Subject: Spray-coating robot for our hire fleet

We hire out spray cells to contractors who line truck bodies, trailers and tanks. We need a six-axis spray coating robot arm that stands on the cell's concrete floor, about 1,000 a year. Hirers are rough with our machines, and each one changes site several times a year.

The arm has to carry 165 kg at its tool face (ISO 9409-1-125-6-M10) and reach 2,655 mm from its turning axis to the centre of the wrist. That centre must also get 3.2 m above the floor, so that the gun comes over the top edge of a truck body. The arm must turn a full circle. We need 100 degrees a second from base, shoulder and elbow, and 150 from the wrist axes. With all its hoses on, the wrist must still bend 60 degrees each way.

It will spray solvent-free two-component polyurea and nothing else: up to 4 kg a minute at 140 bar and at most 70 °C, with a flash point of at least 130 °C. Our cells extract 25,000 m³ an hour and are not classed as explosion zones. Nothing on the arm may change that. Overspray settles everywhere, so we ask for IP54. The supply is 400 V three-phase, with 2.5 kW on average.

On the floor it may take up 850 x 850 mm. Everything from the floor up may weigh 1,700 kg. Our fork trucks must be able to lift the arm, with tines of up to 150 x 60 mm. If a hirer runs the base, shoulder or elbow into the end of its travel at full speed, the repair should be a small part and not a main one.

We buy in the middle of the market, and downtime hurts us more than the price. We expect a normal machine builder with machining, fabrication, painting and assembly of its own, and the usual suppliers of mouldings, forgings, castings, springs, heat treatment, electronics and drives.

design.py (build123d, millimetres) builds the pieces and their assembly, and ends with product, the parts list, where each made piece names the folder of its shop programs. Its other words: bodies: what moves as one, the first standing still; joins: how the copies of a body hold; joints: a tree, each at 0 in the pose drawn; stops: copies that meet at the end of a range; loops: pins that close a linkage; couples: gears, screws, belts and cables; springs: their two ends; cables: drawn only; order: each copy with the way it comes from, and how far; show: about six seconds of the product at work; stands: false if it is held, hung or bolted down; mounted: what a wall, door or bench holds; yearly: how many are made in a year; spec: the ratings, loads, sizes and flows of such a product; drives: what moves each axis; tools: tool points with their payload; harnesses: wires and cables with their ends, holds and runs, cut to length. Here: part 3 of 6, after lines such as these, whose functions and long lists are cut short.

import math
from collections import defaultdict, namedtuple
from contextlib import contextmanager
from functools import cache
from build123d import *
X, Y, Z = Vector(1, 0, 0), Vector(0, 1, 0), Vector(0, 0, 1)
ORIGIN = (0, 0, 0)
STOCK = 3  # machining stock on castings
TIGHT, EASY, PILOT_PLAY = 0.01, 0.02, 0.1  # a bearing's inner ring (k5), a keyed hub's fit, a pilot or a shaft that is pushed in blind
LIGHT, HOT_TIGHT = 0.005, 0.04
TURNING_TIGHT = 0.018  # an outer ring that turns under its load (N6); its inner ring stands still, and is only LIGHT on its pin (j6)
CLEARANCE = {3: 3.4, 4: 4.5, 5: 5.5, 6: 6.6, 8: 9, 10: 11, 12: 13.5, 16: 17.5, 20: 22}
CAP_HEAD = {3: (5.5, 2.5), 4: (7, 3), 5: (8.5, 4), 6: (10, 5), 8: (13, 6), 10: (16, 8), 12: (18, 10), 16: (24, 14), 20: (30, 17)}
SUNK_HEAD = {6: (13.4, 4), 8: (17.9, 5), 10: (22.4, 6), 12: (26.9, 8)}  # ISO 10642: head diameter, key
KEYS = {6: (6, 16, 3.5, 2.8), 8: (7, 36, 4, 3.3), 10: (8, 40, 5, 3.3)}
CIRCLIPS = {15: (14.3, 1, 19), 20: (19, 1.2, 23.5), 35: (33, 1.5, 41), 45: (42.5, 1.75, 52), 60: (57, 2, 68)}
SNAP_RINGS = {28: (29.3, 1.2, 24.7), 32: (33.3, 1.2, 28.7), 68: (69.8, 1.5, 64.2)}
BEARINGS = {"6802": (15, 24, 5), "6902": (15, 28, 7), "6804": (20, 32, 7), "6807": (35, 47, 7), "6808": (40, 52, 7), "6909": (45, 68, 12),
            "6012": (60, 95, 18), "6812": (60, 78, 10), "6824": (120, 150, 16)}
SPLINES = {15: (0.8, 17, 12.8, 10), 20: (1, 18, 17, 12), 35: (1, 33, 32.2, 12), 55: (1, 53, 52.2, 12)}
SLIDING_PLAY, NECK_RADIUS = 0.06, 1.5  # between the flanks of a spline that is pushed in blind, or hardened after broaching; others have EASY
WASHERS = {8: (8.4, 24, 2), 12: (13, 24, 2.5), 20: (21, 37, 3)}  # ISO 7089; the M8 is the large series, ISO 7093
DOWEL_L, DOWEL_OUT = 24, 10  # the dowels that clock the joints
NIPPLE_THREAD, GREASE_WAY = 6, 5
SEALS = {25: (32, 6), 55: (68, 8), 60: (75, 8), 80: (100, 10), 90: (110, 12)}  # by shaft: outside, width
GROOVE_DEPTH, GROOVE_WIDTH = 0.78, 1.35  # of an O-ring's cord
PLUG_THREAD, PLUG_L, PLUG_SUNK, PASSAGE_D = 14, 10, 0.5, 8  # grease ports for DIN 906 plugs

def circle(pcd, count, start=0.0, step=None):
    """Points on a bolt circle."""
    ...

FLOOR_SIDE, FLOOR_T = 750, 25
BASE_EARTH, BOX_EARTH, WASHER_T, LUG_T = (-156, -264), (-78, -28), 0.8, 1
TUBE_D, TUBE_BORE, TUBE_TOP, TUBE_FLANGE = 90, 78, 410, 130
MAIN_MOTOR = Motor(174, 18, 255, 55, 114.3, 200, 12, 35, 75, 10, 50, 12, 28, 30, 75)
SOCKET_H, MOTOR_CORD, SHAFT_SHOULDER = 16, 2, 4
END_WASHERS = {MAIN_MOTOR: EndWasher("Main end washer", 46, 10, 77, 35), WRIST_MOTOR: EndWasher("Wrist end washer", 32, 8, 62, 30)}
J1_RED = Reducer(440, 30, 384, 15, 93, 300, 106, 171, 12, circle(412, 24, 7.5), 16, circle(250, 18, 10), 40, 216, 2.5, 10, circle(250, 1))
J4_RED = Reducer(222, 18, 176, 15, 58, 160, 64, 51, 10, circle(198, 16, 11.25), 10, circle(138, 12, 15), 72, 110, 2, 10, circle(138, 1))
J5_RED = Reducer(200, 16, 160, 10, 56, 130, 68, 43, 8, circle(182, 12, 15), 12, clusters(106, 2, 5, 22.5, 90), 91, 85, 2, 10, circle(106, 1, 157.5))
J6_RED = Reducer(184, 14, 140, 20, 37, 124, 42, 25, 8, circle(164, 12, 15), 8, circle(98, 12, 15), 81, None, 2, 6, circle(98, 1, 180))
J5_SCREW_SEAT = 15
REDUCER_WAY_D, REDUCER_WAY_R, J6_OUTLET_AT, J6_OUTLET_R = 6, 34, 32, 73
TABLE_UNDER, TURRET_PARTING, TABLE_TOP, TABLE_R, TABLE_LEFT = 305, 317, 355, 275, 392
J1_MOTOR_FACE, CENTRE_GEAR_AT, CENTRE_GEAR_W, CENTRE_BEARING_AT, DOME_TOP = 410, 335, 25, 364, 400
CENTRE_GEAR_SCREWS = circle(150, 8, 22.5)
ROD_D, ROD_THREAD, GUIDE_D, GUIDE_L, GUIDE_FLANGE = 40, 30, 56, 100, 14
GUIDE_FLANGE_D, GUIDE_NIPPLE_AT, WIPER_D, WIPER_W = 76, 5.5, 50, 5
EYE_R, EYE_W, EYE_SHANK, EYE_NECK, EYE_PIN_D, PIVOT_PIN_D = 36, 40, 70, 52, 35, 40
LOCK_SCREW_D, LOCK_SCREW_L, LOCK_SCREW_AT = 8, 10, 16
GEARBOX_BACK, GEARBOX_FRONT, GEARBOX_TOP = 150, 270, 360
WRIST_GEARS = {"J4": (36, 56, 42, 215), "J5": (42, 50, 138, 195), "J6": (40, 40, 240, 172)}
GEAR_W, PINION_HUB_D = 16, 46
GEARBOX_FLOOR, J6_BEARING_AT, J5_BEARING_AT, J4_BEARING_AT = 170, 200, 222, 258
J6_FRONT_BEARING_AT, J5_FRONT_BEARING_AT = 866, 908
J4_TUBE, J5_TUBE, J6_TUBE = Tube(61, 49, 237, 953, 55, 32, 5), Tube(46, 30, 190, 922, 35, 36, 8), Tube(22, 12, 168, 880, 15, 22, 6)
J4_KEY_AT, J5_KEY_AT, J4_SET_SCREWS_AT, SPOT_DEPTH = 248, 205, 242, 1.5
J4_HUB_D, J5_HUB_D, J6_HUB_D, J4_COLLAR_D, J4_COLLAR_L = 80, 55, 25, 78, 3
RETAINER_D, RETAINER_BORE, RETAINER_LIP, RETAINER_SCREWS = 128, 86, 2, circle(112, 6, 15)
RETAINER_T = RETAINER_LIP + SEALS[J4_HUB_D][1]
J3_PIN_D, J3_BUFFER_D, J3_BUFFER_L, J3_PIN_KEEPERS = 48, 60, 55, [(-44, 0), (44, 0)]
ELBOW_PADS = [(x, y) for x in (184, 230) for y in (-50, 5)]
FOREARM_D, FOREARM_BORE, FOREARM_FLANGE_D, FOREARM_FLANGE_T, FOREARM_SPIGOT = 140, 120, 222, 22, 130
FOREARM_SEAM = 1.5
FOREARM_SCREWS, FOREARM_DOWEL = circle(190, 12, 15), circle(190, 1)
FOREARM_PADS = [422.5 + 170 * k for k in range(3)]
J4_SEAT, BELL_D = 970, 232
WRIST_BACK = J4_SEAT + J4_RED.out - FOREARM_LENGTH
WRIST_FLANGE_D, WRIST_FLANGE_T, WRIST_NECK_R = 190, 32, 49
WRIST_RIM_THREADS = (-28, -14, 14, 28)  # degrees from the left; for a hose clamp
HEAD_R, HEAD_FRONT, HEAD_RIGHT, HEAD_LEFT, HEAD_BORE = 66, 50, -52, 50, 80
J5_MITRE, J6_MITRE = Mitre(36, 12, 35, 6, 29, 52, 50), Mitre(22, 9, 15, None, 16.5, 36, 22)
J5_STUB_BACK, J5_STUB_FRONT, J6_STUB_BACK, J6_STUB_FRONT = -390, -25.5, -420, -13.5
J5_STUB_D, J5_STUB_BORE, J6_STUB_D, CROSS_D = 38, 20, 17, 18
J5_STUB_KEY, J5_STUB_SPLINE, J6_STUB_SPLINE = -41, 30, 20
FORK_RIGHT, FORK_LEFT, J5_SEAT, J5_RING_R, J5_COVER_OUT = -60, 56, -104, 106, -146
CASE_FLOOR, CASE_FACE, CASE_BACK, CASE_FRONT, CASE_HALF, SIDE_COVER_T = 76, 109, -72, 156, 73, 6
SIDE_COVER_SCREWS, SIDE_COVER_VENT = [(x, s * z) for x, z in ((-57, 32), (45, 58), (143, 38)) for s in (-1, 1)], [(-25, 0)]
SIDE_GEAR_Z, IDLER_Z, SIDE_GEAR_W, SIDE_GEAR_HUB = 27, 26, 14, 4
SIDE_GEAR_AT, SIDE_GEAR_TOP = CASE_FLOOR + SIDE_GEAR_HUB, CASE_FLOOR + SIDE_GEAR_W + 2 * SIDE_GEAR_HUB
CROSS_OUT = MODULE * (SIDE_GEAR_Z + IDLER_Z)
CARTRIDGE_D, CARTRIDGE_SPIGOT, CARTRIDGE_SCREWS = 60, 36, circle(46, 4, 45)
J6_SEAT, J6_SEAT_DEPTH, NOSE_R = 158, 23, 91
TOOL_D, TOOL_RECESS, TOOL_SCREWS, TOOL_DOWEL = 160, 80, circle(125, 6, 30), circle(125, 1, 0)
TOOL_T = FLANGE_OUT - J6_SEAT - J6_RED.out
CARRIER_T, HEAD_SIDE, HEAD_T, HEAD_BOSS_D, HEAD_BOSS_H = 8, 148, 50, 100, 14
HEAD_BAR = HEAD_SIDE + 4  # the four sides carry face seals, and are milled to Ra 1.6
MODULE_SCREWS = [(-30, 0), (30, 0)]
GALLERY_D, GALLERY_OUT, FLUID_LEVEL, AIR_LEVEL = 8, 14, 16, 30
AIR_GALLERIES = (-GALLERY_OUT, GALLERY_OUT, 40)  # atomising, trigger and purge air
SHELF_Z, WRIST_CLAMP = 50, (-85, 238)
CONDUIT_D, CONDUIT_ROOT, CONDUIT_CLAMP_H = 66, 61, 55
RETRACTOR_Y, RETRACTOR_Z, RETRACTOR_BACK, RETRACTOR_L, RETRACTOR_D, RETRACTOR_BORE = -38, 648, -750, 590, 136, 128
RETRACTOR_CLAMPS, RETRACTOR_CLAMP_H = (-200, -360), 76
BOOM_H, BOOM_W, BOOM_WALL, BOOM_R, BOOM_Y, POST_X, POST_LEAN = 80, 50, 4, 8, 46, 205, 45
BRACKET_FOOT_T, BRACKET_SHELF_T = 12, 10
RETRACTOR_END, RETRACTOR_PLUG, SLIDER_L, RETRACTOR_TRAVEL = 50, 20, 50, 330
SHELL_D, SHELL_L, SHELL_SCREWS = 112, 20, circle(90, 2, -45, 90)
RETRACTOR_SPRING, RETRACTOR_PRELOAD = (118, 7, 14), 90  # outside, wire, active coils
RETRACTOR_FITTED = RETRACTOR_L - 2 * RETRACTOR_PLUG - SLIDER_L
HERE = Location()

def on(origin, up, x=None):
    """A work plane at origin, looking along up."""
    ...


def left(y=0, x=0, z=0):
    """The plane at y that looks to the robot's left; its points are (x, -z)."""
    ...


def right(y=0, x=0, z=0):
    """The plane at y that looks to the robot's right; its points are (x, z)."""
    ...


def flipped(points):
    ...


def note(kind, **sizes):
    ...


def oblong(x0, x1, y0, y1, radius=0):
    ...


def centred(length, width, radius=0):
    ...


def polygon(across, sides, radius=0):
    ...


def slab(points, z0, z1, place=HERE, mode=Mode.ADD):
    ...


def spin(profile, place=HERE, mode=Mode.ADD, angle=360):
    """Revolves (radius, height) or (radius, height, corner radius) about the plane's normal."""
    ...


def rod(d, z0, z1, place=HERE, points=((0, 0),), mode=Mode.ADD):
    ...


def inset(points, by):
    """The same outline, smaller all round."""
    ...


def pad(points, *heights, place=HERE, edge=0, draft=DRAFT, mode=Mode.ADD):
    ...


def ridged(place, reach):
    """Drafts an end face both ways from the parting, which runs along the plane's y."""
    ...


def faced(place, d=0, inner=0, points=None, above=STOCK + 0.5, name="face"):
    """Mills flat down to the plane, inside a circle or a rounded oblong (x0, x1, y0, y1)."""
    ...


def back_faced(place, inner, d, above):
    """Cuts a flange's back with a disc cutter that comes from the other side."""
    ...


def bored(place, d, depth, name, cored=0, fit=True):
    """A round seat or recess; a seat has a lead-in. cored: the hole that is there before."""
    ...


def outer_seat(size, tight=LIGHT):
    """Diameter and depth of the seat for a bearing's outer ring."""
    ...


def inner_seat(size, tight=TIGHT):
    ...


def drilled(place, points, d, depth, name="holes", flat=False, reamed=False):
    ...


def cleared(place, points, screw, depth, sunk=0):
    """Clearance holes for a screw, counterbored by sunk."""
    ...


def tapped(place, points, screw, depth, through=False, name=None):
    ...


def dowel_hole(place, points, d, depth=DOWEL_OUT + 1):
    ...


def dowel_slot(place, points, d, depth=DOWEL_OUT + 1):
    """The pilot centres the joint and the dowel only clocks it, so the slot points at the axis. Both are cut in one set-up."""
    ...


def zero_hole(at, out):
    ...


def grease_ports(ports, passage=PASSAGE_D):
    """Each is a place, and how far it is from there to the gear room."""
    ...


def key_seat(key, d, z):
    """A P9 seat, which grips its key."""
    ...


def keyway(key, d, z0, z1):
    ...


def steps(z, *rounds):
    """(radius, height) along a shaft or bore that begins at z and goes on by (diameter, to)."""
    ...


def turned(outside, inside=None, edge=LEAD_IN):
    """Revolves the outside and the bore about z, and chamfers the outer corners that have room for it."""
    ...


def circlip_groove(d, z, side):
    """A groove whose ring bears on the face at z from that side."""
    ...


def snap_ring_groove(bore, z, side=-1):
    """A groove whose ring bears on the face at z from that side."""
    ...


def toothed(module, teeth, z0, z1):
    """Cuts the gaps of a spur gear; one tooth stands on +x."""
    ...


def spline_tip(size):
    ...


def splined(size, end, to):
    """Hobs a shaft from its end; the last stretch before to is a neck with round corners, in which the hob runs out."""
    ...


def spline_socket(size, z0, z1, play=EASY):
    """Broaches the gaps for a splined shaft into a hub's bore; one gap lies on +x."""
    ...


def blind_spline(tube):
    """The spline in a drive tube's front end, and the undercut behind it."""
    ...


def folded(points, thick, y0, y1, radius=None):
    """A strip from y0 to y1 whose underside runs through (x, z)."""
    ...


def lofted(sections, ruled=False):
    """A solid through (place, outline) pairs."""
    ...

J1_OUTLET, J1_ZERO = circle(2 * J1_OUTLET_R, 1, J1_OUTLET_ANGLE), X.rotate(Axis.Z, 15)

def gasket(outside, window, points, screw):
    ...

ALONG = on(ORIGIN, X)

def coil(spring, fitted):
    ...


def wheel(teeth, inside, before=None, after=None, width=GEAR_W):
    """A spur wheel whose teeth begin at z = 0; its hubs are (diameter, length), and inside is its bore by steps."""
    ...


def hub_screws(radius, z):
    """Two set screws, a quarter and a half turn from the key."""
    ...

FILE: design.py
@cache
def make_j4_wheel():
    """Clamps the J4 tube to its bearing, and carries the bearing and the seal of the J5 tube."""
    _, teeth, _, at = WRIST_GEARS["J4"]
    (seat, width), bore, length = outer_seat("6909", TIGHT), BEARINGS["6012"][0], J4_BEARING_AT - at  # this bearing's larger play takes a tighter seat (M6)
    with BuildPart() as gear:
        wheel(teeth, [(seat, J5_BEARING_AT - at + width), (bore, length)], (J4_COLLAR_D, J4_COLLAR_L), (J4_HUB_D, length - GEAR_W))
        snap_ring_groove(68, J5_BEARING_AT - at)
        keyway(6, bore, 0, length)
        for place in hub_screws(J4_HUB_D / 2, J4_SET_SCREWS_AT - at):
            tapped(place, [(0, 0)], 6, (J4_HUB_D - bore) / 2 + 1, through=True)
    return gear.part


@cache
def make_j5_wheel():
    _, teeth, _, at = WRIST_GEARS["J5"]
    bore, length = BEARINGS["6909"][0], J5_BEARING_AT - at
    with BuildPart() as gear:
        wheel(teeth, [(bore, length)], after=(J5_HUB_D, length - GEAR_W))
        keyway(6, bore, 0, length)
    return gear.part


@cache
def make_j6_wheel():
    _, teeth, _, at = WRIST_GEARS["J6"]
    length = J6_BEARING_AT - at
    with BuildPart() as gear:
        wheel(teeth, [(SPLINES[20][2], length)], after=(J6_HUB_D, length - GEAR_W))
        spline_socket(20, 0, length, SLIDING_PLAY)
    return gear.part


# ================================================================ forearm
# Each drive tube is held both ways at its rear bearing. Its front slides over a spline of the wrist, in grease.
@cache
def make_j4_drive_tube():
    tube, (seat, _, width), (inner, depth) = J4_TUBE, BEARINGS["6012"], outer_seat("6808")
    with BuildPart() as shaft:
        turned(steps(tube.rear, (seat - EASY, J4_BEARING_AT), (inner_seat("6012"), J4_BEARING_AT + width + 6), (tube.d, tube.front)),
               steps(tube.rear, (tube.bore, J5_FRONT_BEARING_AT), (inner, J5_FRONT_BEARING_AT + depth + 1), (SPLINES[tube.spline][2], tube.front)))
        circlip_groove(seat, J4_BEARING_AT + width, 1)
        key_seat(6, seat, J4_KEY_AT)
        for place in hub_screws(seat / 2, J4_SET_SCREWS_AT):
            drilled(place, [(0, 0)], 6.2, SPOT_DEPTH, "spot for a set screw", flat=True)
        blind_spline(tube)
    return shaft.part


@cache
def make_j5_drive_tube():
    tube, (seat, _, width), (inner, depth) = J5_TUBE, BEARINGS["6909"], outer_seat("6804")
    with BuildPart() as shaft:
        turned(steps(tube.rear, (seat - EASY, J5_BEARING_AT), (inner_seat("6909"), J5_BEARING_AT + width + 6), (tube.d, J5_FRONT_BEARING_AT), (inner_seat("6808"), tube.front)),
               steps(tube.rear, (inner, J6_BEARING_AT + depth), (tube.bore, J6_FRONT_BEARING_AT - 1), (inner, J6_FRONT_BEARING_AT + depth + 1), (SPLINES[tube.spline][2], tube.front)))
        circlip_groove(seat, WRIST_GEARS["J5"][3], -1)
        circlip_groove(seat, J5_BEARING_AT + width, 1)
        snap_ring_groove(32, J6_BEARING_AT)
        key_seat(6, seat, J5_KEY_AT)
        blind_spline(tube)
    return shaft.part


@cache
def make_j6_drive_tube():
    tube, seat = J6_TUBE, inner_seat("6804")
    with BuildPart() as shaft:
        turned(steps(tube.rear, (spline_tip(20), J6_BEARING_AT), (seat, J6_BEARING_AT + BEARINGS["6804"][2]), (tube.d, J6_FRONT_BEARING_AT), (seat, tube.front)),
               steps(tube.rear, (tube.bore, tube.front - tube.socket - tube.undercut - 2), (SPLINES[tube.spline][2], tube.front)))
        splined(20, tube.rear, J6_BEARING_AT)
        circlip_groove(20, WRIST_GEARS["J6"][3], -1)
        blind_spline(tube)
    return shaft.part


@cache
def make_bearing_retainer():
    """Holds the bearing of the J4 tube in the forearm, and carries its seal"""
    with BuildPart() as ring:
        turned(steps(0, (RETAINER_D, RETAINER_T)), steps(0, (RETAINER_BORE, RETAINER_LIP), (SEALS[J4_HUB_D][0], RETAINER_T)))
        cleared(Pos(0, 0, RETAINER_T), RETAINER_SCREWS, 5, RETAINER_T)
    return ring.part


FOREARM_L = J4_SEAT - GEARBOX_FRONT
FOREARM_NOSE = J4_BEARING_AT - GEARBOX_FRONT
FOREARM_PAD_AT = FOREARM_D / 2 + 9


@cache
def forearm_room():
    with BuildPart() as room:
        spin([(0, FOREARM_NOSE - 10), (42, FOREARM_NOSE - 10), (42, 12, 4), (FOREARM_BORE / 2, 45, 20), (FOREARM_BORE / 2, FOREARM_L - 75, 30),
              (J4_RED.body_d / 2 - STOCK, FOREARM_L - 28, 10), (J4_RED.body_d / 2 - STOCK, FOREARM_L + 10), (0, FOREARM_L + 10)])
    return room.part


@cache
def forearm_casting():
    room, r, flange = forearm_room(), FOREARM_D / 2, FOREARM_FLANGE_D / 2
    with BuildPart() as forearm:
        spin([(0, FOREARM_NOSE - 6), (FOREARM_SPIGOT / 2 + STOCK, FOREARM_NOSE - 6), (FOREARM_SPIGOT / 2 + STOCK, -8), (flange, -STOCK), (flange, FOREARM_FLANGE_T + 1.5),
              (r + 12, FOREARM_FLANGE_T + 5, 3), (r, 100, 150), (r, FOREARM_L - 78, 45), (BELL_D / 2, FOREARM_L - 32, 14), (BELL_D / 2, FOREARM_L - 7),
              (BELL_D / 2 - 5, FOREARM_L - 6.3), (BELL_D / 2 - 6, FOREARM_L + 6), (0, FOREARM_L + 6)])
        ridged(on((0, 0, FOREARM_L + 5.5), Z, Y), BELL_D / 2)
        ridged(on((0, 0, FOREARM_NOSE - 4.5), -Z, Y), 80)
        slab([(-r - FOREARM_SEAM, 0), (2 - r, -4), (r - 2, -4), (r + FOREARM_SEAM, 0), (r - 2, 4), (2 - r, 4)], 45, FOREARM_L - 62)  # the parting seam
        for x in FOREARM_PADS:
            pad(centred(66, 30, 12), 17 + STOCK, place=on((0, FOREARM_PAD_AT - 17, x - GEARBOX_FRONT), Y), edge=2, draft=5)
        add(room, mode=Mode.SUBTRACT)
    return forearm.part


@cache
def make_forearm():
    casting = forearm_casting()
    with BuildPart() as forearm:
        add(casting)
        rear = on((0, 0, FOREARM_NOSE), -Z)
        faced(rear, FOREARM_SPIGOT + 20, 60, above=6, name="end of the spigot")
        faced(on(ORIGIN, -Z), FOREARM_FLANGE_D + 10, FOREARM_SPIGOT - PILOT_PLAY, above=-FOREARM_NOSE, name="flange and spigot")
        bored(rear, *outer_seat("6012", HOT_TIGHT), "J4 shaft bearing seat", cored=84)
        tapped(rear, RETAINER_SCREWS, 5, 15)
        dowel_slot(on(ORIGIN, -Z), FOREARM_DOWEL, 10)
        back_faced(Pos(0, 0, FOREARM_FLANGE_T), 164, FOREARM_FLANGE_D + 2, 6)
        cleared(on(ORIGIN, -Z), FOREARM_SCREWS, 12, FOREARM_FLANGE_T)
        front = Pos(0, 0, FOREARM_L)
        faced(front, BELL_D + 10, 150, above=6, name="J4 reducer face")
        bored(front, J4_RED.body_d, J4_RED.spigot + 1, "J4 reducer seat", cored=J4_RED.body_d - 8)
        tapped(front, J4_RED.case_bolts, 10, 24)
        zero_hole((0, BELL_D / 2 + 1, FOREARM_L - 15), Y)
        for x in FOREARM_PADS:
            place = on((0, FOREARM_PAD_AT, x - GEARBOX_FRONT), Y)
            faced(place, points=(-38, 38, -20, 20), name="equipment pad")
            tapped(place, [(-20, 0), (20, 0)], 10, 15)
    return forearm.part


# ================================================================ wrist
WRIST_SCREW_FACE = WRIST_BACK + WRIST_FLANGE_T
WRIST_PORTS = [(on((0, 0, s * (HEAD_R + 0.2)), Z * s), 28) for s in (-1, 1)]
TILT_PORTS = [(on((x, 92, s * (CASE_HALF - 0.5)), Z * s), 30) for x, s in ((10, 1), (92, -1))]


@cache
def wrist_room():
    with BuildPart() as room:
        spin([(0, WRIST_BACK - 15), (21, WRIST_BACK - 15), (21, -48), (HEAD_BORE / 2 - STOCK, -48), (HEAD_BORE / 2 - STOCK, HEAD_R + 5), (0, HEAD_R + 5)], ALONG)
        rod(HEAD_BORE - 8, -30, -HEAD_RIGHT + 10, right())
    return room.part


@cache
def wrist_body_casting():
    room, flange = wrist_room(), WRIST_FLANGE_D / 2
    with BuildPart() as wrist:
        spin([(0, WRIST_BACK - 12), (flange, WRIST_BACK - 12), (flange, WRIST_SCREW_FACE - 8, 8), (flange - 8, WRIST_SCREW_FACE + 2),
              (59, WRIST_SCREW_FACE + 4, 2), (58, -185, 20), (WRIST_NECK_R, -160, 30), (WRIST_NECK_R, -30), (0, -30)], ALONG)
        spin([(0, HEAD_RIGHT - 6), (HEAD_R, HEAD_RIGHT - 6), (HEAD_R, HEAD_LEFT + 6, 12), (0, HEAD_LEFT + 6)], left())
        ridged(on((0, HEAD_RIGHT - 4.5, 0), -Y, Z), HEAD_R + 2)
        ridged(on((0, HEAD_LEFT + 4.5, 0), Y, Z), HEAD_R + 2)
        ridged(on((WRIST_BACK - 9, 0, 0), -X, Z), flange + 5)
        ridged(on((HEAD_FRONT + 4.5, 0, 0), X, Z), HEAD_R)
        add(room, mode=Mode.SUBTRACT)
    return wrist.part


@cache
def make_wrist_body():
    casting = wrist_body_casting()
    with BuildPart() as wrist:
        add(casting)
        rear = on((WRIST_BACK - 4, 0, 0), -X)
        faced(rear, WRIST_FLANGE_D + 10, above=7, name="rear face")
        bored(rear, J4_RED.carrier_d, 4, "J4 reducer pilot")
        bored(on((WRIST_BACK, 0, 0), -X), *outer_seat("6807"), "rear bearing seat", cored=42)
        back_faced(on((WRIST_SCREW_FACE, 0, 0), X), 120, WRIST_FLANGE_D + 2, 6)
        cleared(on((WRIST_BACK, 0, 0), -X), J4_RED.out_bolts, 10, WRIST_FLANGE_T)
        dowel_slot(on((WRIST_BACK, 0, 0), -X), J4_RED.dowel_at, J4_RED.dowel)
        faced(on((HEAD_FRONT, 0, 0), X), points=(-62, 62, -50, 50), above=5, name="cap face")
        faced(on((-J5_MITRE.back, 0, 0), X), HEAD_BORE - 7, 30, above=4.5, name="floor of the gear room")
        bored(on((HEAD_FRONT, 0, 0), X), HEAD_BORE, HEAD_FRONT + J5_MITRE.back, "gear room", cored=HEAD_BORE - 7)
        bored(on((-J5_MITRE.back, 0, 0), X), *outer_seat("6807"), "front bearing seat", cored=42)
        faced(right(HEAD_RIGHT), 2 * HEAD_R + 8, 50, above=6, name="J5 reducer face")
        faced(right(J6_MITRE.back + 1), HEAD_BORE - 9, above=7.5, name="floor of the pilot bore")
        bored(right(HEAD_RIGHT), HEAD_BORE, J6_MITRE.back + 1 - HEAD_RIGHT, "J5 reducer pilot", cored=HEAD_BORE - 9)
        tapped(right(HEAD_RIGHT), J5_RED.out_bolts, J5_RED.out_screw, 20)
        dowel_hole(right(HEAD_RIGHT), flipped(J5_RED.dowel_at), J5_RED.dowel)
        zero_hole((WRIST_BACK + 10, 0, WRIST_FLANGE_D / 2 + 1), Z)
        zero_hole((0, 34, HEAD_R + 1), Z)
        for angle in WRIST_RIM_THREADS:
            tapped(Rot(angle, 0, 0) * left(WRIST_FLANGE_D / 2 + 0.5, WRIST_BACK + 10), [(0, 0)], 6, 10)
        faced(left(HEAD_LEFT), 2 * HEAD_R + 4, above=6, name="cartridge face")
        cartridge_seat(left(HEAD_LEFT))
        grease_ports(WRIST_PORTS)
    return wrist.part


def cartridge_seat(place):
    bored(place, CARTRIDGE_SPIGOT, HEAD_LEFT - J6_MITRE.back + 1, "cartridge seat")
    tapped(place, CARTRIDGE_SCREWS, 5, 9)


@cache
def make_j5_stub_shaft():
    (bore, _, width), (seat, depth), neck_end = BEARINGS["6807"], outer_seat("6802"), J5_STUB_BACK + J5_STUB_SPLINE + SPLINES[35][3]
    with BuildPart() as shaft:
        turned(steps(J5_STUB_BACK, (spline_tip(35), WRIST_BACK - 4), (inner_seat("6807"), WRIST_BACK + width), (J5_STUB_D, -J5_MITRE.back - width), (inner_seat("6807"), J5_STUB_FRONT)),
               steps(J5_STUB_BACK, (seat, J5_STUB_BACK + depth), (J5_STUB_BORE, -J6_MITRE.back - 2 * depth), (seat, J5_STUB_FRONT)))
        splined(35, J5_STUB_BACK, neck_end)
        circlip_groove(bore, WRIST_BACK, -1)
        circlip_groove(bore, -J5_MITRE.front, 1)
        key_seat(6, bore, J5_STUB_KEY)
    return shaft.part


@cache
def make_j6_stub_shaft():
    size, seat, width = J6_MITRE.bore, inner_seat("6802"), BEARINGS["6802"][2]
    neck_end = J6_STUB_BACK + J6_STUB_SPLINE + SPLINES[size][3]
    with BuildPart() as shaft:
        turned(steps(J6_STUB_BACK, (spline_tip(size), neck_end), (seat, J5_STUB_BACK + width), (J6_STUB_D, -J6_MITRE.back - 2 * width), (seat, -J6_MITRE.back), (spline_tip(size), J6_STUB_FRONT)))
        splined(size, J6_STUB_BACK, neck_end)
        splined(size, J6_STUB_FRONT, -J6_MITRE.back)
        circlip_groove(size, -J6_MITRE.front, 1)
    return shaft.part


@cache
def make_cartridge():
    """Carries a cross shaft; the one on the J5 axis is also the tilt housing's trunnion."""
    seat, width = outer_seat("6902")
    with BuildPart() as sleeve:
        turned(steps(J6_MITRE.back, (CARTRIDGE_SPIGOT - 0.03, HEAD_LEFT), (CARTRIDGE_D + TIGHT, CASE_FLOOR)),
               steps(J6_MITRE.back, (seat, J6_MITRE.back + width), (25, CASE_FLOOR - width), (seat, CASE_FLOOR)))
        cleared(Pos(0, 0, CASE_FLOOR), CARTRIDGE_SCREWS, 5, CASE_FLOOR - HEAD_LEFT, sunk=8)
    return sleeve.part


@cache
def make_cross_shaft():
    size, seat, width, end = J6_MITRE.bore, inner_seat("6902"), BEARINGS["6902"][2], SIDE_GEAR_TOP + 4
    with BuildPart() as shaft:
        turned(steps(-J6_STUB_FRONT, (spline_tip(size), J6_MITRE.back), (seat, J6_MITRE.back + width), (CROSS_D, CASE_FLOOR - width), (seat, CASE_FLOOR), (spline_tip(size), end)))
        splined(size, -J6_STUB_FRONT, J6_MITRE.back)
        splined(size, end, CASE_FLOOR)
        circlip_groove(size, J6_MITRE.front, -1)
        circlip_groove(size, SIDE_GEAR_TOP, 1)
    return shaft.part


IDLER_BEARING_AT = SIDE_GEAR_AT + 3


@cache
def make_side_gear():
    hub, top = (21, SIDE_GEAR_HUB), SIDE_GEAR_W + SIDE_GEAR_HUB
    with BuildPart() as gear:
        wheel(SIDE_GEAR_Z, [(SPLINES[J6_MITRE.bore][2], top)], hub, hub, SIDE_GEAR_W)
        spline_socket(J6_MITRE.bore, -SIDE_GEAR_HUB, top, SLIDING_PLAY)
    return gear.part


@cache
def make_idler_gear():
    """Its bearing lies between a lip and a snap ring"""
    (seat, width), lip = outer_seat("6902", TURNING_TIGHT), IDLER_BEARING_AT - SIDE_GEAR_AT
    with BuildPart() as gear:
        wheel(IDLER_Z, [(25, lip), (seat, SIDE_GEAR_W)], width=SIDE_GEAR_W)
        snap_ring_groove(28, lip + width, 1)
    return gear.part


@cache
def make_idler_pin():
    bore, _, width = BEARINGS["6902"]
    with BuildPart() as pin:
        turned(steps(CASE_FLOOR - 15, (12.04, CASE_FLOOR), (CROSS_D, IDLER_BEARING_AT), (inner_seat("6902", LIGHT), IDLER_BEARING_AT + width + 4)))
        circlip_groove(bore, IDLER_BEARING_AT + width, 1)
    return pin.part


@cache
def tilt_room():
    with BuildPart() as room:
        slab([(80, -9, 5), (119, -54, 10), (140, -54), (140, 54), (119, 54, 10), (80, 9, 5)], -37, 30, right())
        rod(J6_RED.body_d - 2 * STOCK, J6_SEAT - J6_SEAT_DEPTH + STOCK, J6_SEAT + 10, ALONG)
    return room.part


TILT_CHEEK = [(-J5_RING_R - 2, -J5_RING_R - 2, J5_RING_R), (58, -J5_RING_R - 2, 70), (152, -56, 12), (152, 56, 12), (58, J5_RING_R + 2, 70), (-J5_RING_R - 2, J5_RING_R + 2, J5_RING_R)]
SIDE_CASE = [(CASE_BACK, -CASE_HALF, 42), (CASE_FRONT, -CASE_HALF, 22), (CASE_FRONT, CASE_HALF, 22), (CASE_BACK, CASE_HALF, 42)]
COVER_EDGE = [(CASE_BACK + 3, 38, 8), (-20, CASE_HALF - 2, 30), (112, CASE_HALF - 2, 30), (CASE_FRONT - 2, 46, 8)]
SIDE_COVER = flipped(COVER_EDGE) + COVER_EDGE[::-1]
SIDE_POCKET = [(-48, -46, 30), (120, -46, 20), (140, -8, 15), (140, 8, 15), (120, 46, 20), (-48, 46, 30)]


@cache
def tilt_housing_casting():
    room = tilt_room()
    with BuildPart() as tilt:
        spin([(0, 60), (NOSE_R, 60), (NOSE_R, J6_SEAT + STOCK), (0, J6_SEAT + 6)], ALONG)
        slab([(72, -10, 8), (134, -96), (170, -96), (170, 96), (134, 96), (72, 10, 8)], -100, 100, right(), Mode.INTERSECT)
        pad(TILT_CHEEK, FORK_RIGHT - J5_SEAT + STOCK, place=right(FORK_RIGHT), edge=3)
        pad(SIDE_CASE, CASE_FACE + STOCK - FORK_LEFT, place=left(FORK_LEFT), edge=2)
        add(room, mode=Mode.SUBTRACT)
        pad(SIDE_POCKET, CASE_FLOOR + STOCK - CASE_FACE - 6, place=left(CASE_FACE + 6), edge=3, draft=2, mode=Mode.SUBTRACT)
        spin([(0, -FORK_RIGHT), (J5_RED.body_d / 2 - 10, -FORK_RIGHT), (J5_RED.body_d / 2 - STOCK, 112), (0, 112)], right(), Mode.SUBTRACT)
    return tilt.part

@cache
def make_tilt_housing():
    casting = tilt_housing_casting()
    with BuildPart() as tilt:
        add(casting)
        faced(right(J5_SEAT), points=(-122, 160, -122, 122), name="J5 reducer face")
        bored(right(J5_SEAT), J5_RED.body_d, FORK_RIGHT - J5_SEAT + 0.5, "J5 reducer seat", cored=J5_RED.body_d - 22)
        tapped(right(J5_SEAT), J5_RED.case_bolts, 8, 21)
        faced(left(CASE_FACE), points=(-80, 164, -80, 80), name="cover face")
        tapped(left(CASE_FACE), SIDE_COVER_SCREWS, 6, 14)
        faced(left(CASE_FLOOR), points=(-10, 116, -36, 36), above=4, name="floor of the gear case")
        faced(left(CASE_FLOOR), 86, above=4, name="floor round the bearing")
        faced(left(CASE_FLOOR, CROSS_OUT), 63, above=4, name="floor round the cartridge")
        bored(left(CASE_FLOOR), *outer_seat("6812", HOT_TIGHT), "trunnion bearing seat")
        bored(left(CASE_FLOOR - 10), SEALS[CARTRIDGE_D][0], CASE_FLOOR - 10 - FORK_LEFT, "seal seat")
        bored(left(CASE_FLOOR, CROSS_OUT), CARTRIDGE_D + 1, CASE_FLOOR - HEAD_LEFT, "cartridge recess", fit=False)
        cartridge_seat(left(HEAD_LEFT, CROSS_OUT))
        drilled(left(CASE_FLOOR), [(CROSS_OUT / 2, 0)], 12, 16, "idler pin seat", flat=True, reamed=True)
        drilled(left(CASE_FLOOR + STOCK + 1), [(111, -37), (111, 37)], PASSAGE_D, 46, "grease passages to the J6 reducer")
        nose = on((J6_SEAT, 0, 0), X)
        faced(nose, 2 * NOSE_R + 10, 110, above=7, name="J6 reducer face")
        bored(nose, J6_RED.body_d, J6_SEAT_DEPTH, "J6 reducer seat")
        tapped(nose, J6_RED.case_bolts, 8, 18)
        zero_hole((0, 66, CASE_HALF + 1), Z)
        zero_hole((J6_SEAT - 8, 0, NOSE_R + 1), Z)
        grease_ports(TILT_PORTS)
    return tilt.part


@cache
def make_side_gasket():
    return gasket(SIDE_COVER, SIDE_POCKET, SIDE_COVER_SCREWS, 6)


@cache
def make_side_cover():
    with BuildPart() as cover:
        slab(SIDE_COVER, 0, SIDE_COVER_T)
        cleared(Pos(0, 0, SIDE_COVER_T), SIDE_COVER_SCREWS, 6, SIDE_COVER_T)
        tapped(Pos(0, 0, SIDE_COVER_T), SIDE_COVER_VENT, 6, SIDE_COVER_T, through=True)
    return cover.part


J5_BACK = J5_SEAT - J5_RED.flange_t
J5_COVER_RIM, J5_COVER_FLOOR = 10, 12
J5_OUTLET = Pos(0, 0, J5_BACK - J5_COVER_OUT)


@cache
def make_j5_cover():
    top = J5_BACK - J5_COVER_OUT
    with BuildPart() as cover:
        turned([*steps(1 - J5_RED.flange_t, (2 * J5_RING_R, J5_COVER_RIM)), (84, J5_COVER_RIM), (82, top - 4), (76, top)],
               steps(1 - J5_RED.flange_t, (J5_RED.flange_d + 1, 0), (J5_RED.body_d, J5_RED.spigot + 1), (140, top - J5_COVER_FLOOR), (0, top)))
        cleared(Pos(0, 0, J5_COVER_RIM), J5_RED.case_bolts, 8, J5_COVER_RIM)
        tapped(J5_OUTLET, [(0, 0)], PLUG_THREAD, J5_COVER_FLOOR, through=True, name="grease outlet")
    return cover.part


@cache
def make_tool_flange():
    with BuildPart() as flange:
        turned(steps(-TOOL_T - 3, (TOOL_D, 0)), steps(-TOOL_T - 3, (J6_RED.carrier_d, -TOOL_T), (40, -8), (TOOL_RECESS, 0)))
        cleared(HERE, J6_RED.out_bolts, 8, TOOL_T, sunk=9)
        tapped(HERE, TOOL_SCREWS, 10, TOOL_T + 3, through=True)
        dowel_hole(HERE, TOOL_DOWEL, 10, 10)
        dowel_slot(HERE, J6_RED.dowel_at, J6_RED.dowel, TOOL_T + 0.5)
        zero_hole((0, TOOL_D / 2 + 1, -8), Y)
    return flange.part


# ================================================================ spray head and dress pack
@cache
def make_hose_carrier():
    """Lies between flange and head, and reaches back beside the wrist to hold the conduit."""
    (x, y), half = WRIST_CLAMP, HEAD_SIDE / 2
    with BuildPart() as carrier:
        folded([(x - 40, SHELF_Z - CARRIER_T), (0, SHELF_Z - CARRIER_T), (0, -half)], CARRIER_T, y - 45, y + 45, radius=12)
        slab([(-half, -half, 20), (y - 44, -half), (y - 44, 20), (half + 25, 20, 15), (half, half, 20), (-half, half, 20)], 0, CARRIER_T, ALONG)
        slab([(half, -half - 1), (y + 46, -half - 1), (y + 46, -25), (half + 20, -45, 20)], 0, CARRIER_T, ALONG, Mode.SUBTRACT)
        rod(TOOL_RECESS + 1, 0, CARRIER_T, ALONG, mode=Mode.SUBTRACT)
        cleared(on((CARRIER_T, 0, 0), X), TOOL_SCREWS + TOOL_DOWEL, 10, CARRIER_T)
        cleared(Pos(x, y, SHELF_Z), MODULE_SCREWS_ACROSS, 8, CARRIER_T)
    return carrier.part


MODULE_SCREWS_ACROSS = [(0, -28), (0, 28)]
HEAD_FACES = [Rot(0, 0, a) * on((0, HEAD_SIDE / 2, HEAD_T / 2), Y) for a in (0, 90, 180, 270)]


@cache
def make_head_body():
    spigot = CARRIER_T + 6
    with BuildPart() as head:
        slab(centred(HEAD_BAR, HEAD_BAR, 3), -spigot - 1, HEAD_T + HEAD_BOSS_H + 1)
        for place in HEAD_FACES:
            faced(place, points=(-HEAD_BAR / 2 - 6, HEAD_BAR / 2 + 6, -48, 48), above=(HEAD_BAR - HEAD_SIDE) / 2, name="seal face")
        faced(on((0, 0, -spigot), -Z), 230, above=1, name="end of the spigot")
        faced(on(ORIGIN, -Z), 230, TOOL_RECESS - PILOT_PLAY, above=spigot + 1, name="back and spigot")
        dowel_slot(on(ORIGIN, -Z), TOOL_DOWEL, 10, 8)
        faced(Pos(0, 0, HEAD_T + HEAD_BOSS_H), 230, above=1, name="top of the boss")
        faced(Pos(0, 0, HEAD_T), 230, HEAD_BOSS_D, above=HEAD_BOSS_H + 1, name="front and boss")
        bored(Pos(0, 0, HEAD_T + HEAD_BOSS_H), 76, 24, "recess", fit=False)
        cleared(Pos(0, 0, HEAD_T), TOOL_SCREWS, 10, HEAD_T, sunk=11)
        for place in HEAD_FACES:
            tapped(place, MODULE_SCREWS, 6, 12)
        # each fluid passes from its valve to the gun, and no other way opens into its gallery, so no solvent can be led in.
        # Only air comes down from the manifold; after each pass the purge air blows the gun's mixing chamber and the nozzle clear
        for side in (X, -X):
            drilled(on((side.X * HEAD_SIDE / 2, 0, FLUID_LEVEL), side), [(0, 0)], GALLERY_D, HEAD_SIDE / 2 - GALLERY_OUT, "fluid gallery")
        drilled(right(-HEAD_SIDE / 2, 0, FLUID_LEVEL), [(-GALLERY_OUT, 0), (GALLERY_OUT, 0)], GALLERY_D, (HEAD_SIDE + GALLERY_D) / 2 + 1, "fluid galleries to the gun")
        for side in (Y, -Y):
            drilled(on((0, side.Y * HEAD_SIDE / 2, AIR_LEVEL), side), [(x, 0) for x in AIR_GALLERIES], GALLERY_D, HEAD_SIDE / 2 + 1, "air galleries")
    return head.part


RETRACTOR_SHELF = RETRACTOR_Z - RETRACTOR_CLAMP_H
RETRACTOR_SCREWS = [(0, -35), (0, 35)]
SHELF_SCREWS = [(x, RETRACTOR_Y + y) for x in RETRACTOR_CLAMPS for _, y in RETRACTOR_SCREWS]
SHELF_BACK, SHELF_FRONT = RETRACTOR_CLAMPS[1] - 30, RETRACTOR_CLAMPS[0] + 30
POST_PLACE = Pos(POST_X, BOOM_Y, GEARBOX_TOP + BRACKET_FOOT_T) * Rot(0, -POST_LEAN, 0)
POST_L = (RETRACTOR_SHELF - BRACKET_SHELF_T - BOOM_H / 2 - POST_PLACE.position.Z) / math.cos(math.radians(POST_LEAN))
BOOM_PLACE, KNEE_MITRE = POST_PLACE * Pos(0, 0, POST_L) * Rot(0, POST_LEAN - 90, 0), (90 - POST_LEAN) / 2


def mitred_box(length, start, end):
    """Box section along z; its ends are sawn at these angles."""
    note("mitres", length=length, start=start, end=end)
    low, high = (BOOM_H * math.tan(math.radians(angle)) for angle in (start, end))
    with BuildPart() as box:
        slab(centred(BOOM_H, BOOM_W, BOOM_R), -BOOM_H, length + BOOM_H)
        slab(inset(centred(BOOM_H, BOOM_W, BOOM_R), BOOM_WALL), -BOOM_H, length + BOOM_H, mode=Mode.SUBTRACT)
        slab([(-BOOM_H, -low), (BOOM_H, low), (BOOM_H, length + high), (-BOOM_H, length - high)], -BOOM_W, BOOM_W, right(), Mode.INTERSECT)
    return box.part


@cache
def make_retractor_bracket():
    """The boom."""
    return mitred_box(BOOM_PLACE.position.X - SHELF_BACK + 8, -KNEE_MITRE, 0)


@cache
def make_bracket_post():
    return mitred_box(POST_L, -POST_LEAN, KNEE_MITRE)


@cache
def make_bracket_foot():
    with BuildPart() as foot:
        slab(oblong(POST_X - 64, POST_X + 64, -66, BOOM_Y + BOOM_W / 2 + 8, 8), 0, BRACKET_FOOT_T)
        cleared(Pos(0, 0, BRACKET_FOOT_T), ELBOW_PADS, 10, BRACKET_FOOT_T)
    return foot.part


@cache
def make_bracket_shelf():
    with BuildPart() as shelf:
        slab(oblong(SHELF_BACK, SHELF_FRONT, RETRACTOR_Y - 52, BOOM_Y + BOOM_W / 2, 8), 0, BRACKET_SHELF_T)
        cleared(Pos(0, 0, BRACKET_SHELF_T), SHELF_SCREWS, 8, BRACKET_SHELF_T)
    return shelf.part


@cache
def make_retractor_tube():
    with BuildPart() as tube:
        spin(oblong(RETRACTOR_BORE / 2, RETRACTOR_D / 2, 0, RETRACTOR_L))
        tapped_ends = [on((s * RETRACTOR_D / 2, 0, z), X * s) for s in (-1, 1) for z in (RETRACTOR_PLUG / 2, RETRACTOR_L - RETRACTOR_PLUG / 2)]
        for place in tapped_ends:
            cleared(place, [(0, 0)], 5, 5)
    return tube.part


@cache
def make_retractor_end():
    with BuildPart() as end:
        turned([*steps(-RETRACTOR_PLUG, (RETRACTOR_BORE - 0.4, 0), (RETRACTOR_D + 2, RETRACTOR_END - 14)), (RETRACTOR_D / 2 - 8, RETRACTOR_END)],
               [(39, -RETRACTOR_PLUG), (39, 0), (46, RETRACTOR_END)], edge=1)
        for s in (-1, 1):
            tapped(on((s * RETRACTOR_BORE / 2, 0, -RETRACTOR_PLUG / 2), X * s), [(0, 0)], 5, 10)
    return end.part


@cache
def make_retractor_slider():
    """The conduit passes it freely, and two half shells are then screwed in behind; its spigot guides the spring and ends the travel."""
    spigot, length = RETRACTOR_SPRING[0] - 2 * RETRACTOR_SPRING[1] - 2, SLIDER_L + RETRACTOR_FITTED - RETRACTOR_TRAVEL
    with BuildPart() as slider:
        turned(steps(0, (RETRACTOR_BORE - 0.6, SLIDER_L), (spigot, length)), steps(0, (SHELL_D + 0.5, SHELL_L), (CONDUIT_D + 4, length)), edge=1)
        for turn in (0, 180):
            tapped(Rot(0, 0, turn) * on((0, 0, SHELL_L), -Z), SHELL_SCREWS, 6, 15)
    return slider.part


@cache
def make_retractor_spring():
    return coil(RETRACTOR_SPRING, RETRACTOR_FITTED)


# ================================================================ standard parts and bought units
@cache
def cap_screw(d, length):
    head, key = CAP_HEAD[d]
    with BuildPart() as screw:
        spin([(0, -length), (d / 2 - 0.5, -length), (d / 2, 0.5 - length), (d / 2, 0), (head / 2, 0), (head / 2, 0.9 * d), (0.44 * head, d), (0, d)])
        slab(polygon(key, 6), 0.45 * d, d, mode=Mode.SUBTRACT)
    return screw.part


@cache
def sunk_screw(d, length):
    head, key = SUNK_HEAD[d]
    with BuildPart() as screw:
        spin([(0, -length), (d / 2 - 0.5, -length), (d / 2, 0.5 - length), (d / 2, (d - head) / 2), (head / 2, 0), (0, 0)])
        slab(polygon(key, 6), -0.36 * d, 0, mode=Mode.SUBTRACT)
    return screw.part


def centre_screw(motor):
    return sunk_screw(motor.centre, END_WASHERS[motor].screw)


@cache
def washer(d):
    return sleeve(*WASHERS[d])


@cache
def make_floor_anchor():
    """What stands above the floor; z = 0 is under its washer. The rod goes on 170 into the concrete"""
    _, outside, thick = WASHERS[20]
    with BuildPart() as anchor:
        spin([(0, -FLOOR_T), (10, -FLOOR_T), (10, 0), (outside / 2, 0), (outside / 2, thick), (10, thick), (10, 24), (8.5, 25.5), (0, 25.5)])
        slab(polygon(30, 6, 1), thick, thick + 18)
    return anchor.part


@cache
def make_set_screw():
    with BuildPart() as screw:
        spin([(0, -8), (2, -8), (3, -7), (3, 0), (0, 0)])
        slab(polygon(3, 6), -3, 0, mode=Mode.SUBTRACT)
    return screw.part


@cache
def make_lock_screw():
    with BuildPart() as screw:
        spin([(0, -LOCK_SCREW_L), *steps(-LOCK_SCREW_L, (5, 1.5 - LOCK_SCREW_L), (LOCK_SCREW_D, 0)), (0, 0)])
        slab(polygon(4, 6), -4, 0, mode=Mode.SUBTRACT)
    return screw.part


@cache
def parallel_key(width):
    height, length, _, _ = KEYS[width]
    with BuildPart() as key:
        slab(centred(length, width, width / 2), 0, height)
    return key.part


@cache
def circlip(d):
    root, thick, outside = CIRCLIPS[d]
    with BuildPart() as ring:
        spin(oblong(root / 2, outside / 2, 0, thick), Rot(0, 0, 15), angle=330)
    return ring.part


@cache
def snap_ring(bore):
    root, thick, inside = SNAP_RINGS[bore]
    with BuildPart() as ring:
        spin(oblong(inside / 2, root / 2, 0, thick), Rot(0, 0, 15), angle=330)
    return ring.part


@cache
def bearing_ring(size, outer):
    bore, outside, width = BEARINGS[size]
    race, lip = (bore + 0.3 * (outside - bore)) / 2, (outside - 0.3 * (outside - bore)) / 2
    with BuildPart() as ring:
        if outer:
            spin([(race + 0.05, 0.3), (lip, 0.3), (lip, 0), (outside / 2, 0, 0.5), (outside / 2, width, 0.5), (lip, width), (lip, width - 0.3), (race + 0.05, width - 0.3)])
        else:
            spin([(bore / 2, 0, 0.5), (race, 0), (race, width), (bore / 2, width, 0.5)])
    return ring.part


@cache
def shaft_seal(d):
    """Its open side, +z, faces the grease. Its rubber rim is 0.2 over the size of its seat (DIN 3760)."""
    outside, width = SEALS[d]
    r, rim, wall = d / 2, outside / 2 + 0.1, min(2, (outside - d) / 7.5)
    with BuildPart() as seal:
        spin([(r + 0.75 * wall, 0), (rim, 0), (rim, width), (rim - wall, width), (rim - wall, 2), (r + 1.5 * wall, 2), (r + 1.25 * wall, width - 1), (r - 0.2, width - 1), (r - 0.2, width - 3)])
    return seal.part


@cache
def o_ring(bore, cord):
    with BuildPart() as ring:
        Torus((bore + cord) / 2, cord / 2)
    return ring.part


def ring_groove(face, bore, cord):
    spin(oblong(bore / 2, bore / 2 + GROOVE_WIDTH * cord, -GROOVE_DEPTH * cord, 0), face, Mode.SUBTRACT)


def motor_ring(motor):
    """An O-ring's face, bore and cord."""
    return HERE, round(motor.pilot) + 4, MOTOR_CORD


def case_rings(red):
    """The J5 reducer's flange lies between the housing and a cover."""
    return [(face, red.body_d + 4, red.cord) for face in [on(ORIGIN, -Z)] + [Pos(0, 0, red.flange_t)] * (red is J5_RED)]


def carrier_rings(red):
    return [(Pos(0, 0, red.out), red.ring, red.cord)] * bool(red.ring)


@cache
def earth_washer(d):
    return sleeve(d + 0.4, 2 * d - 1, WASHER_T)


@cache
def make_grease_plug():
    with BuildPart() as plug:
        turned(steps(-PLUG_L, (PLUG_THREAD, 0)))
        slab(polygon(7, 6), -5, 0, mode=Mode.SUBTRACT)
    return plug.part


@cache
def make_grease_nipple():
    with BuildPart() as nipple:
        slab(polygon(7, 6), 0, 3)
        spin([(0, -5.5), (NIPPLE_THREAD / 2, -5.5), (NIPPLE_THREAD / 2, 3), (2.4, 4), (2.4, 6), (3.25, 7.5, 1), (2, 10.5), (0, 10.5)])
    return nipple.part


# DIN 71412 B
ANGLED_D = 6  # thread, major diameter
ANGLED_DEEP = 5.5  # length of the thread
ANGLED_AF = 9  # hexagon, across flats
ANGLED_BODY = 8  # height of the hexagon
ANGLED_ANGLE = 45  # the head's lean from the thread's axis
ANGLED_Z = 4.5  # height at which the head's axis leaves the thread's
ANGLED_OUT = 5.0  # along the head's axis to its foot
ANGLED_HEAD = 6.5  # diameter of the head's bead, which the coupler grips


def make_angled_nipple():
    lean = math.radians(ANGLED_ANGLE)
    along = (math.sin(lean), 0, math.cos(lean))
    with BuildPart() as nipple:
        Cylinder(ANGLED_D / 2, ANGLED_DEEP, align=(Align.CENTER, Align.CENTER, Align.MAX))
        chamfer(nipple.edges().group_by(Axis.Z)[0], 0.6)
        with BuildSketch():
            RegularPolygon(ANGLED_AF / 2, 6, major_radius=False, rotation=30)  # a flat faces +x
        extrude(amount=ANGLED_BODY)
        with BuildSketch(Plane(origin=(0, 0, ANGLED_Z), x_dir=(along[2], 0, -along[0]), z_dir=(0, -1, 0))):  # half the head
            f = ANGLED_OUT
            Polygon((0, 0), (3, 0), (3, f), (2.45, f + 1.4), (2.45, f + 2.8), (ANGLED_HEAD / 2, f + 3.8), (ANGLED_HEAD / 2, f + 4.9), (1.6, f + 7.5), (0, f + 7.5), align=None)
        revolve(axis=Axis((0, 0, ANGLED_Z), along))
        with Locations(Plane(origin=(0, 0, ANGLED_Z), x_dir=(along[2], 0, -along[0]), z_dir=along).offset(ANGLED_OUT + 7.5)):
            Cylinder(1, 1, mode=Mode.SUBTRACT)
            with Locations((0, 0, -0.9)):
                Sphere(0.9)  # the ball that closes it
        with Locations((0, 0, -ANGLED_DEEP)):
            Cylinder(1.25, ANGLED_DEEP + ANGLED_Z, align=(Align.CENTER, Align.CENTER, Align.MIN), mode=Mode.SUBTRACT)
    return nipple.part


@cache
def make_rod_wiper():
    with BuildPart() as wiper:
        spin([(ROD_D / 2 + 1, 0), (WIPER_D / 2, 0), (WIPER_D / 2, WIPER_W), (ROD_D / 2 - 0.2, WIPER_W), (ROD_D / 2 - 0.2, WIPER_W - 1.5)])
    return wiper.part


@cache
def make_cup_plug():
    r = (J6_TUBE.bore + 0.1) / 2  # sold 0.1 over its bore
    with BuildPart() as plug:
        spin([(0, 0), (r, 0, 1), (r, 5), (r - 0.75, 5), (r - 0.75, 0.75), (0, 0.75)])
    return plug.part


@cache
def make_j3_buffer():
    return sleeve(J3_PIN_D - 0.6, J3_BUFFER_D, J3_BUFFER_L)


@cache
def make_conduit_shell():
    """Half a ring; its rib lies in one corrugation of the conduit."""
    with BuildPart() as shell:
        spin([*steps(0, (CONDUIT_D, 8), (CONDUIT_ROOT, 12), (CONDUIT_D, SHELL_L)), (SHELL_D / 2, SHELL_L), (SHELL_D / 2, 0)], Rot(0, 0, -89), angle=178)
        cleared(Pos(0, 0, SHELL_L), SHELL_SCREWS, 6, SHELL_L, sunk=12)
    return shell.part


def sleeve(bore, outside, length):
    with BuildPart() as bush:
        spin(oblong(bore / 2, outside / 2, 0, length))
    return bush.part


@cache
def make_pivot_bush():
    return sleeve(PIVOT_PIN_D, PIVOT_PIN_D + 4, 20)


@cache
def make_eye_bush():
    return sleeve(EYE_PIN_D, EYE_PIN_D + 4, EYE_W)


@cache
def make_rod_nut():
    with BuildPart() as nut:
        slab(polygon(46, 6), 0, 24)
        rod(ROD_THREAD, 0, 24, mode=Mode.SUBTRACT)
    return nut.part


@cache
def dowel(d, length):
    with BuildPart() as pin:
        turned(steps(0, (d, length)), edge=d / 10)
    return pin.part


@cache
def make_end_cap():
    with BuildPart() as cap:
        spin([(0, 8), (0, 6), (HEAD_BORE / 2 - 2, 6), (HEAD_BORE / 2 - 2, 0), (HEAD_BORE / 2, 0), (HEAD_BORE / 2, 8)])
    return cap.part


def motor_sockets(motor):
    """Where the power and the encoder plug go in."""
    return [on((motor.side / 2 - 1 + SOCKET_H, 0, z - motor.body), X) for z in (66, 22)]


@cache
def motor_part(motor, which):
    across, back, bore = motor.side - 2, -motor.body, motor.side - 20
    stack, gap = (back + 0.34 * motor.body, -motor.flange - 16), 0.56 * bore
    with BuildPart() as part:
        if which == "case":
            slab(centred(motor.side, motor.side, 0.14 * motor.side), -motor.flange, 0)
            slab(polygon(across - 5, 8, 4), back, -motor.flange)
            for z0, z1 in ((back, stack[0] - 4), (stack[0], -motor.flange - 10)):
                slab(polygon(across, 8, 4), z0, z1)
            rod(motor.pilot, 0, SHAFT_SHOULDER)
            rod(motor.shaft + 27, 1, SHAFT_SHOULDER, mode=Mode.SUBTRACT)  # the shaft seal lies back from the shoulder
            ring_groove(*motor_ring(motor))
            for place, d in zip(motor_sockets(motor), (26, 20)):
                slab(centred(d + 8, d + 8, 3), -SOCKET_H - 1, 3 - SOCKET_H, place)
                rod(d, -SOCKET_H, 0, place)
            rod(bore, back + 12, -motor.flange - 4, mode=Mode.SUBTRACT)
            rod(motor.shaft + 5.1, back, SHAFT_SHOULDER, mode=Mode.SUBTRACT)
            rod(CLEARANCE[motor.screw], -motor.flange, 0, points=circle(motor.pcd, 4, 45), mode=Mode.SUBTRACT)
        elif which == "stator":
            spin(oblong(gap / 2 + 0.7, bore / 2, *stack))
            spin(oblong(gap / 2 + 4, bore / 2 - 7, stack[0] - 10, stack[1] + 10, 4))
        elif which == "rotor":
            spin([(0, back - 20), *steps(back - 20, (14, back), (motor.shaft + 5, stack[0]), (gap, stack[1]), (motor.shaft + 5, SHAFT_SHOULDER), (motor.shaft, motor.reach)), (0, motor.reach)])
            rod(motor.centre, motor.reach - motor.centre_depth, motor.reach, mode=Mode.SUBTRACT)
            rod(bore - 40, back + 34, back + 40)
            height, length, sunk, _ = KEYS[motor.key]
            slab(centred(length, motor.key, motor.key / 2), -sunk, height - sunk, on((motor.shaft / 2, 0, motor.key_at), X, Z))
        elif which == "brake":
            spin([(motor.shaft / 2 + 6, back + 12), (bore / 2 - 3, back + 12), (bore / 2 - 3, back + 46), (bore / 2 - 34, back + 46), (bore / 2 - 34, back + 40.2),
                  (bore / 2 - 18, back + 40.2), (bore / 2 - 18, back + 33.8), (motor.shaft / 2 + 6, back + 33.8)])
        elif which == "encoder":
            spin(oblong(7.1, 34, back - 26, back))
        else:
            tip = back - motor.cap
            add(lofted([(Pos(0, 0, z), polygon(across * f, 8, 6)) for z, f in ((back, 0.94), (back - 14, 0.92), (back - 22, 0.68), (tip + 4, 0.64), (tip, 0.58))], ruled=True))
            rod(70, tip + 4, back, mode=Mode.SUBTRACT)
    return part.part


def collars(red):
    """Where the two main bearings stand."""
    length = red.spigot + red.front
    return [(-red.spigot + f * length, -red.spigot + (f + 0.16) * length) for f in (0.12, 0.68)]


J6_OUTLET = on((J6_OUTLET_R, 0, J6_OUTLET_AT), X)


@cache
def reducer_case(red):
    with BuildPart() as case:
        spin([(red.carrier_d / 2 + 0.1, -red.spigot), *steps(-red.spigot, (red.body_d - PILOT_PLAY, 0), (red.flange_d, red.flange_t), (red.body_d - PILOT_PLAY, red.front)), (red.carrier_d / 2 + 0.1, red.front)])
        for z0, z1 in collars(red):
            rod(red.carrier_d + 8.2, z0 - 0.1, z1 + 0.1, mode=Mode.SUBTRACT)
        rod(CLEARANCE[red.case_screw], 0, red.flange_t, points=red.case_bolts, mode=Mode.SUBTRACT)
        for ring in case_rings(red):
            ring_groove(*ring)
        if red is J6_RED:
            rod(9, -6, 0, J6_OUTLET)
            rod(6, red.carrier_d / 2 - J6_OUTLET_R, 0, J6_OUTLET, mode=Mode.SUBTRACT)
            rod(red.carrier_d + 3, J6_OUTLET_AT - 2, J6_OUTLET_AT + 2, mode=Mode.SUBTRACT)
    return case.part


def thread_depth(red):
    return 1.75 * red.out_screw


@cache
def reducer_carrier(red):
    with BuildPart() as carrier:
        rod(red.carrier_d - PILOT_PLAY, 2 - red.spigot, red.out)
        for z0, z1 in collars(red):
            rod(red.carrier_d + 8, z0, z1)
        if red is J5_RED:
            spin(oblong(28, (HEAD_BORE - PILOT_PLAY) / 2, red.out, red.out + 4))
            rod(CLEARANCE[red.out_screw], -red.spigot, red.out, points=red.out_bolts, mode=Mode.SUBTRACT)
            rod(CAP_HEAD[red.out_screw][0] + 1, -red.spigot, J5_SCREW_SEAT, points=red.out_bolts, mode=Mode.SUBTRACT)
            rod(REDUCER_WAY_D, -red.spigot, red.out + 4, points=[(REDUCER_WAY_R, 0)], mode=Mode.SUBTRACT)
        else:
            rod(red.out_screw, red.out - thread_depth(red), red.out, points=red.out_bolts, mode=Mode.SUBTRACT)
        rod(red.hole - 0.8, -red.spigot, {J1_RED: 50, J6_RED: red.front + 1}.get(red, red.out), mode=Mode.SUBTRACT)
        rod(red.hole + 5.2, 9.9, 20.1, mode=Mode.SUBTRACT)
        rod(red.dowel, red.out + DOWEL_OUT - DOWEL_L, red.out, points=red.dowel_at, mode=Mode.SUBTRACT)
        if red is J1_RED:
            rod(TUBE_D + 6, 0, red.out, mode=Mode.SUBTRACT)
            rod(PASSAGE_D, -red.spigot, red.out, points=flipped(J1_OUTLET), mode=Mode.SUBTRACT)
        if red is J6_RED:
            rod(REDUCER_WAY_D, -red.spigot, J6_OUTLET_AT + 4, points=[(REDUCER_WAY_R, 0)], mode=Mode.SUBTRACT)
            rod(GREASE_WAY, REDUCER_WAY_R - J6_OUTLET_R, 0, J6_OUTLET, mode=Mode.SUBTRACT)
        for ring in carrier_rings(red):
            ring_groove(*ring)
    return carrier.part


J1_INPUT_TOP = TABLE_UNDER - CENTRE_GEAR_AT - 4

@cache
def reducer_input(red):
    def key(width, d, z):
        height, length, sunk, _ = KEYS[width]
        slab(centred(length, width, width / 2), -sunk, height - sunk, on((d / 2, 0, z), X, Z))

    d = red.hole - 1
    with BuildPart() as shaft:
        rod(d + 6, 10, 20)
        if red is J1_RED:
            rod(d - 2 * EASY, J1_INPUT_TOP, 48)
            rod(TUBE_D + 6, J1_INPUT_TOP, 48, mode=Mode.SUBTRACT)
            rod(8, J1_INPUT_TOP, J1_INPUT_TOP + 18, points=CENTRE_GEAR_SCREWS, mode=Mode.SUBTRACT)
        elif red is J4_RED:
            rod(d, -45, red.front)
            rod(spline_tip(J4_TUBE.spline), -45, -20)
            toothed(*SPLINES[J4_TUBE.spline][:2], -45, -20)
            rod(42, -45, red.front, mode=Mode.SUBTRACT)
        elif red is J5_RED:
            rod(d, 2 - red.spigot, red.out)
            rod(J5_MITRE.bore + TIGHT, red.out, J5_STUB_FRONT - J5_BACK)
            circlip_groove(J5_MITRE.bore, -J5_BACK - J5_MITRE.front, 1)
            key(6, J5_MITRE.bore, -J5_BACK + J5_STUB_KEY)
        elif red is J6_RED:
            end, shoulder = CROSS_OUT - J6_STUB_FRONT - J6_SEAT, CROSS_OUT + J6_MITRE.back - J6_SEAT
            rod(d, shoulder, red.front)
            rod(spline_tip(J6_MITRE.bore), end, shoulder)
            splined(J6_MITRE.bore, end, shoulder)
            circlip_groove(J6_MITRE.bore, CROSS_OUT + J6_MITRE.front - J6_SEAT, -1)
        else:
            rod(d, -red.spigot - 25, red.out - 25)
            rod(MAIN_MOTOR.shaft, -red.spigot - 25, 25 - red.spigot, mode=Mode.SUBTRACT)
            slab(oblong(0, MAIN_MOTOR.shaft / 2 + KEYS[10][3], -5, 5), -red.spigot - 25, 25 - red.spigot, mode=Mode.SUBTRACT)
    return shaft.part
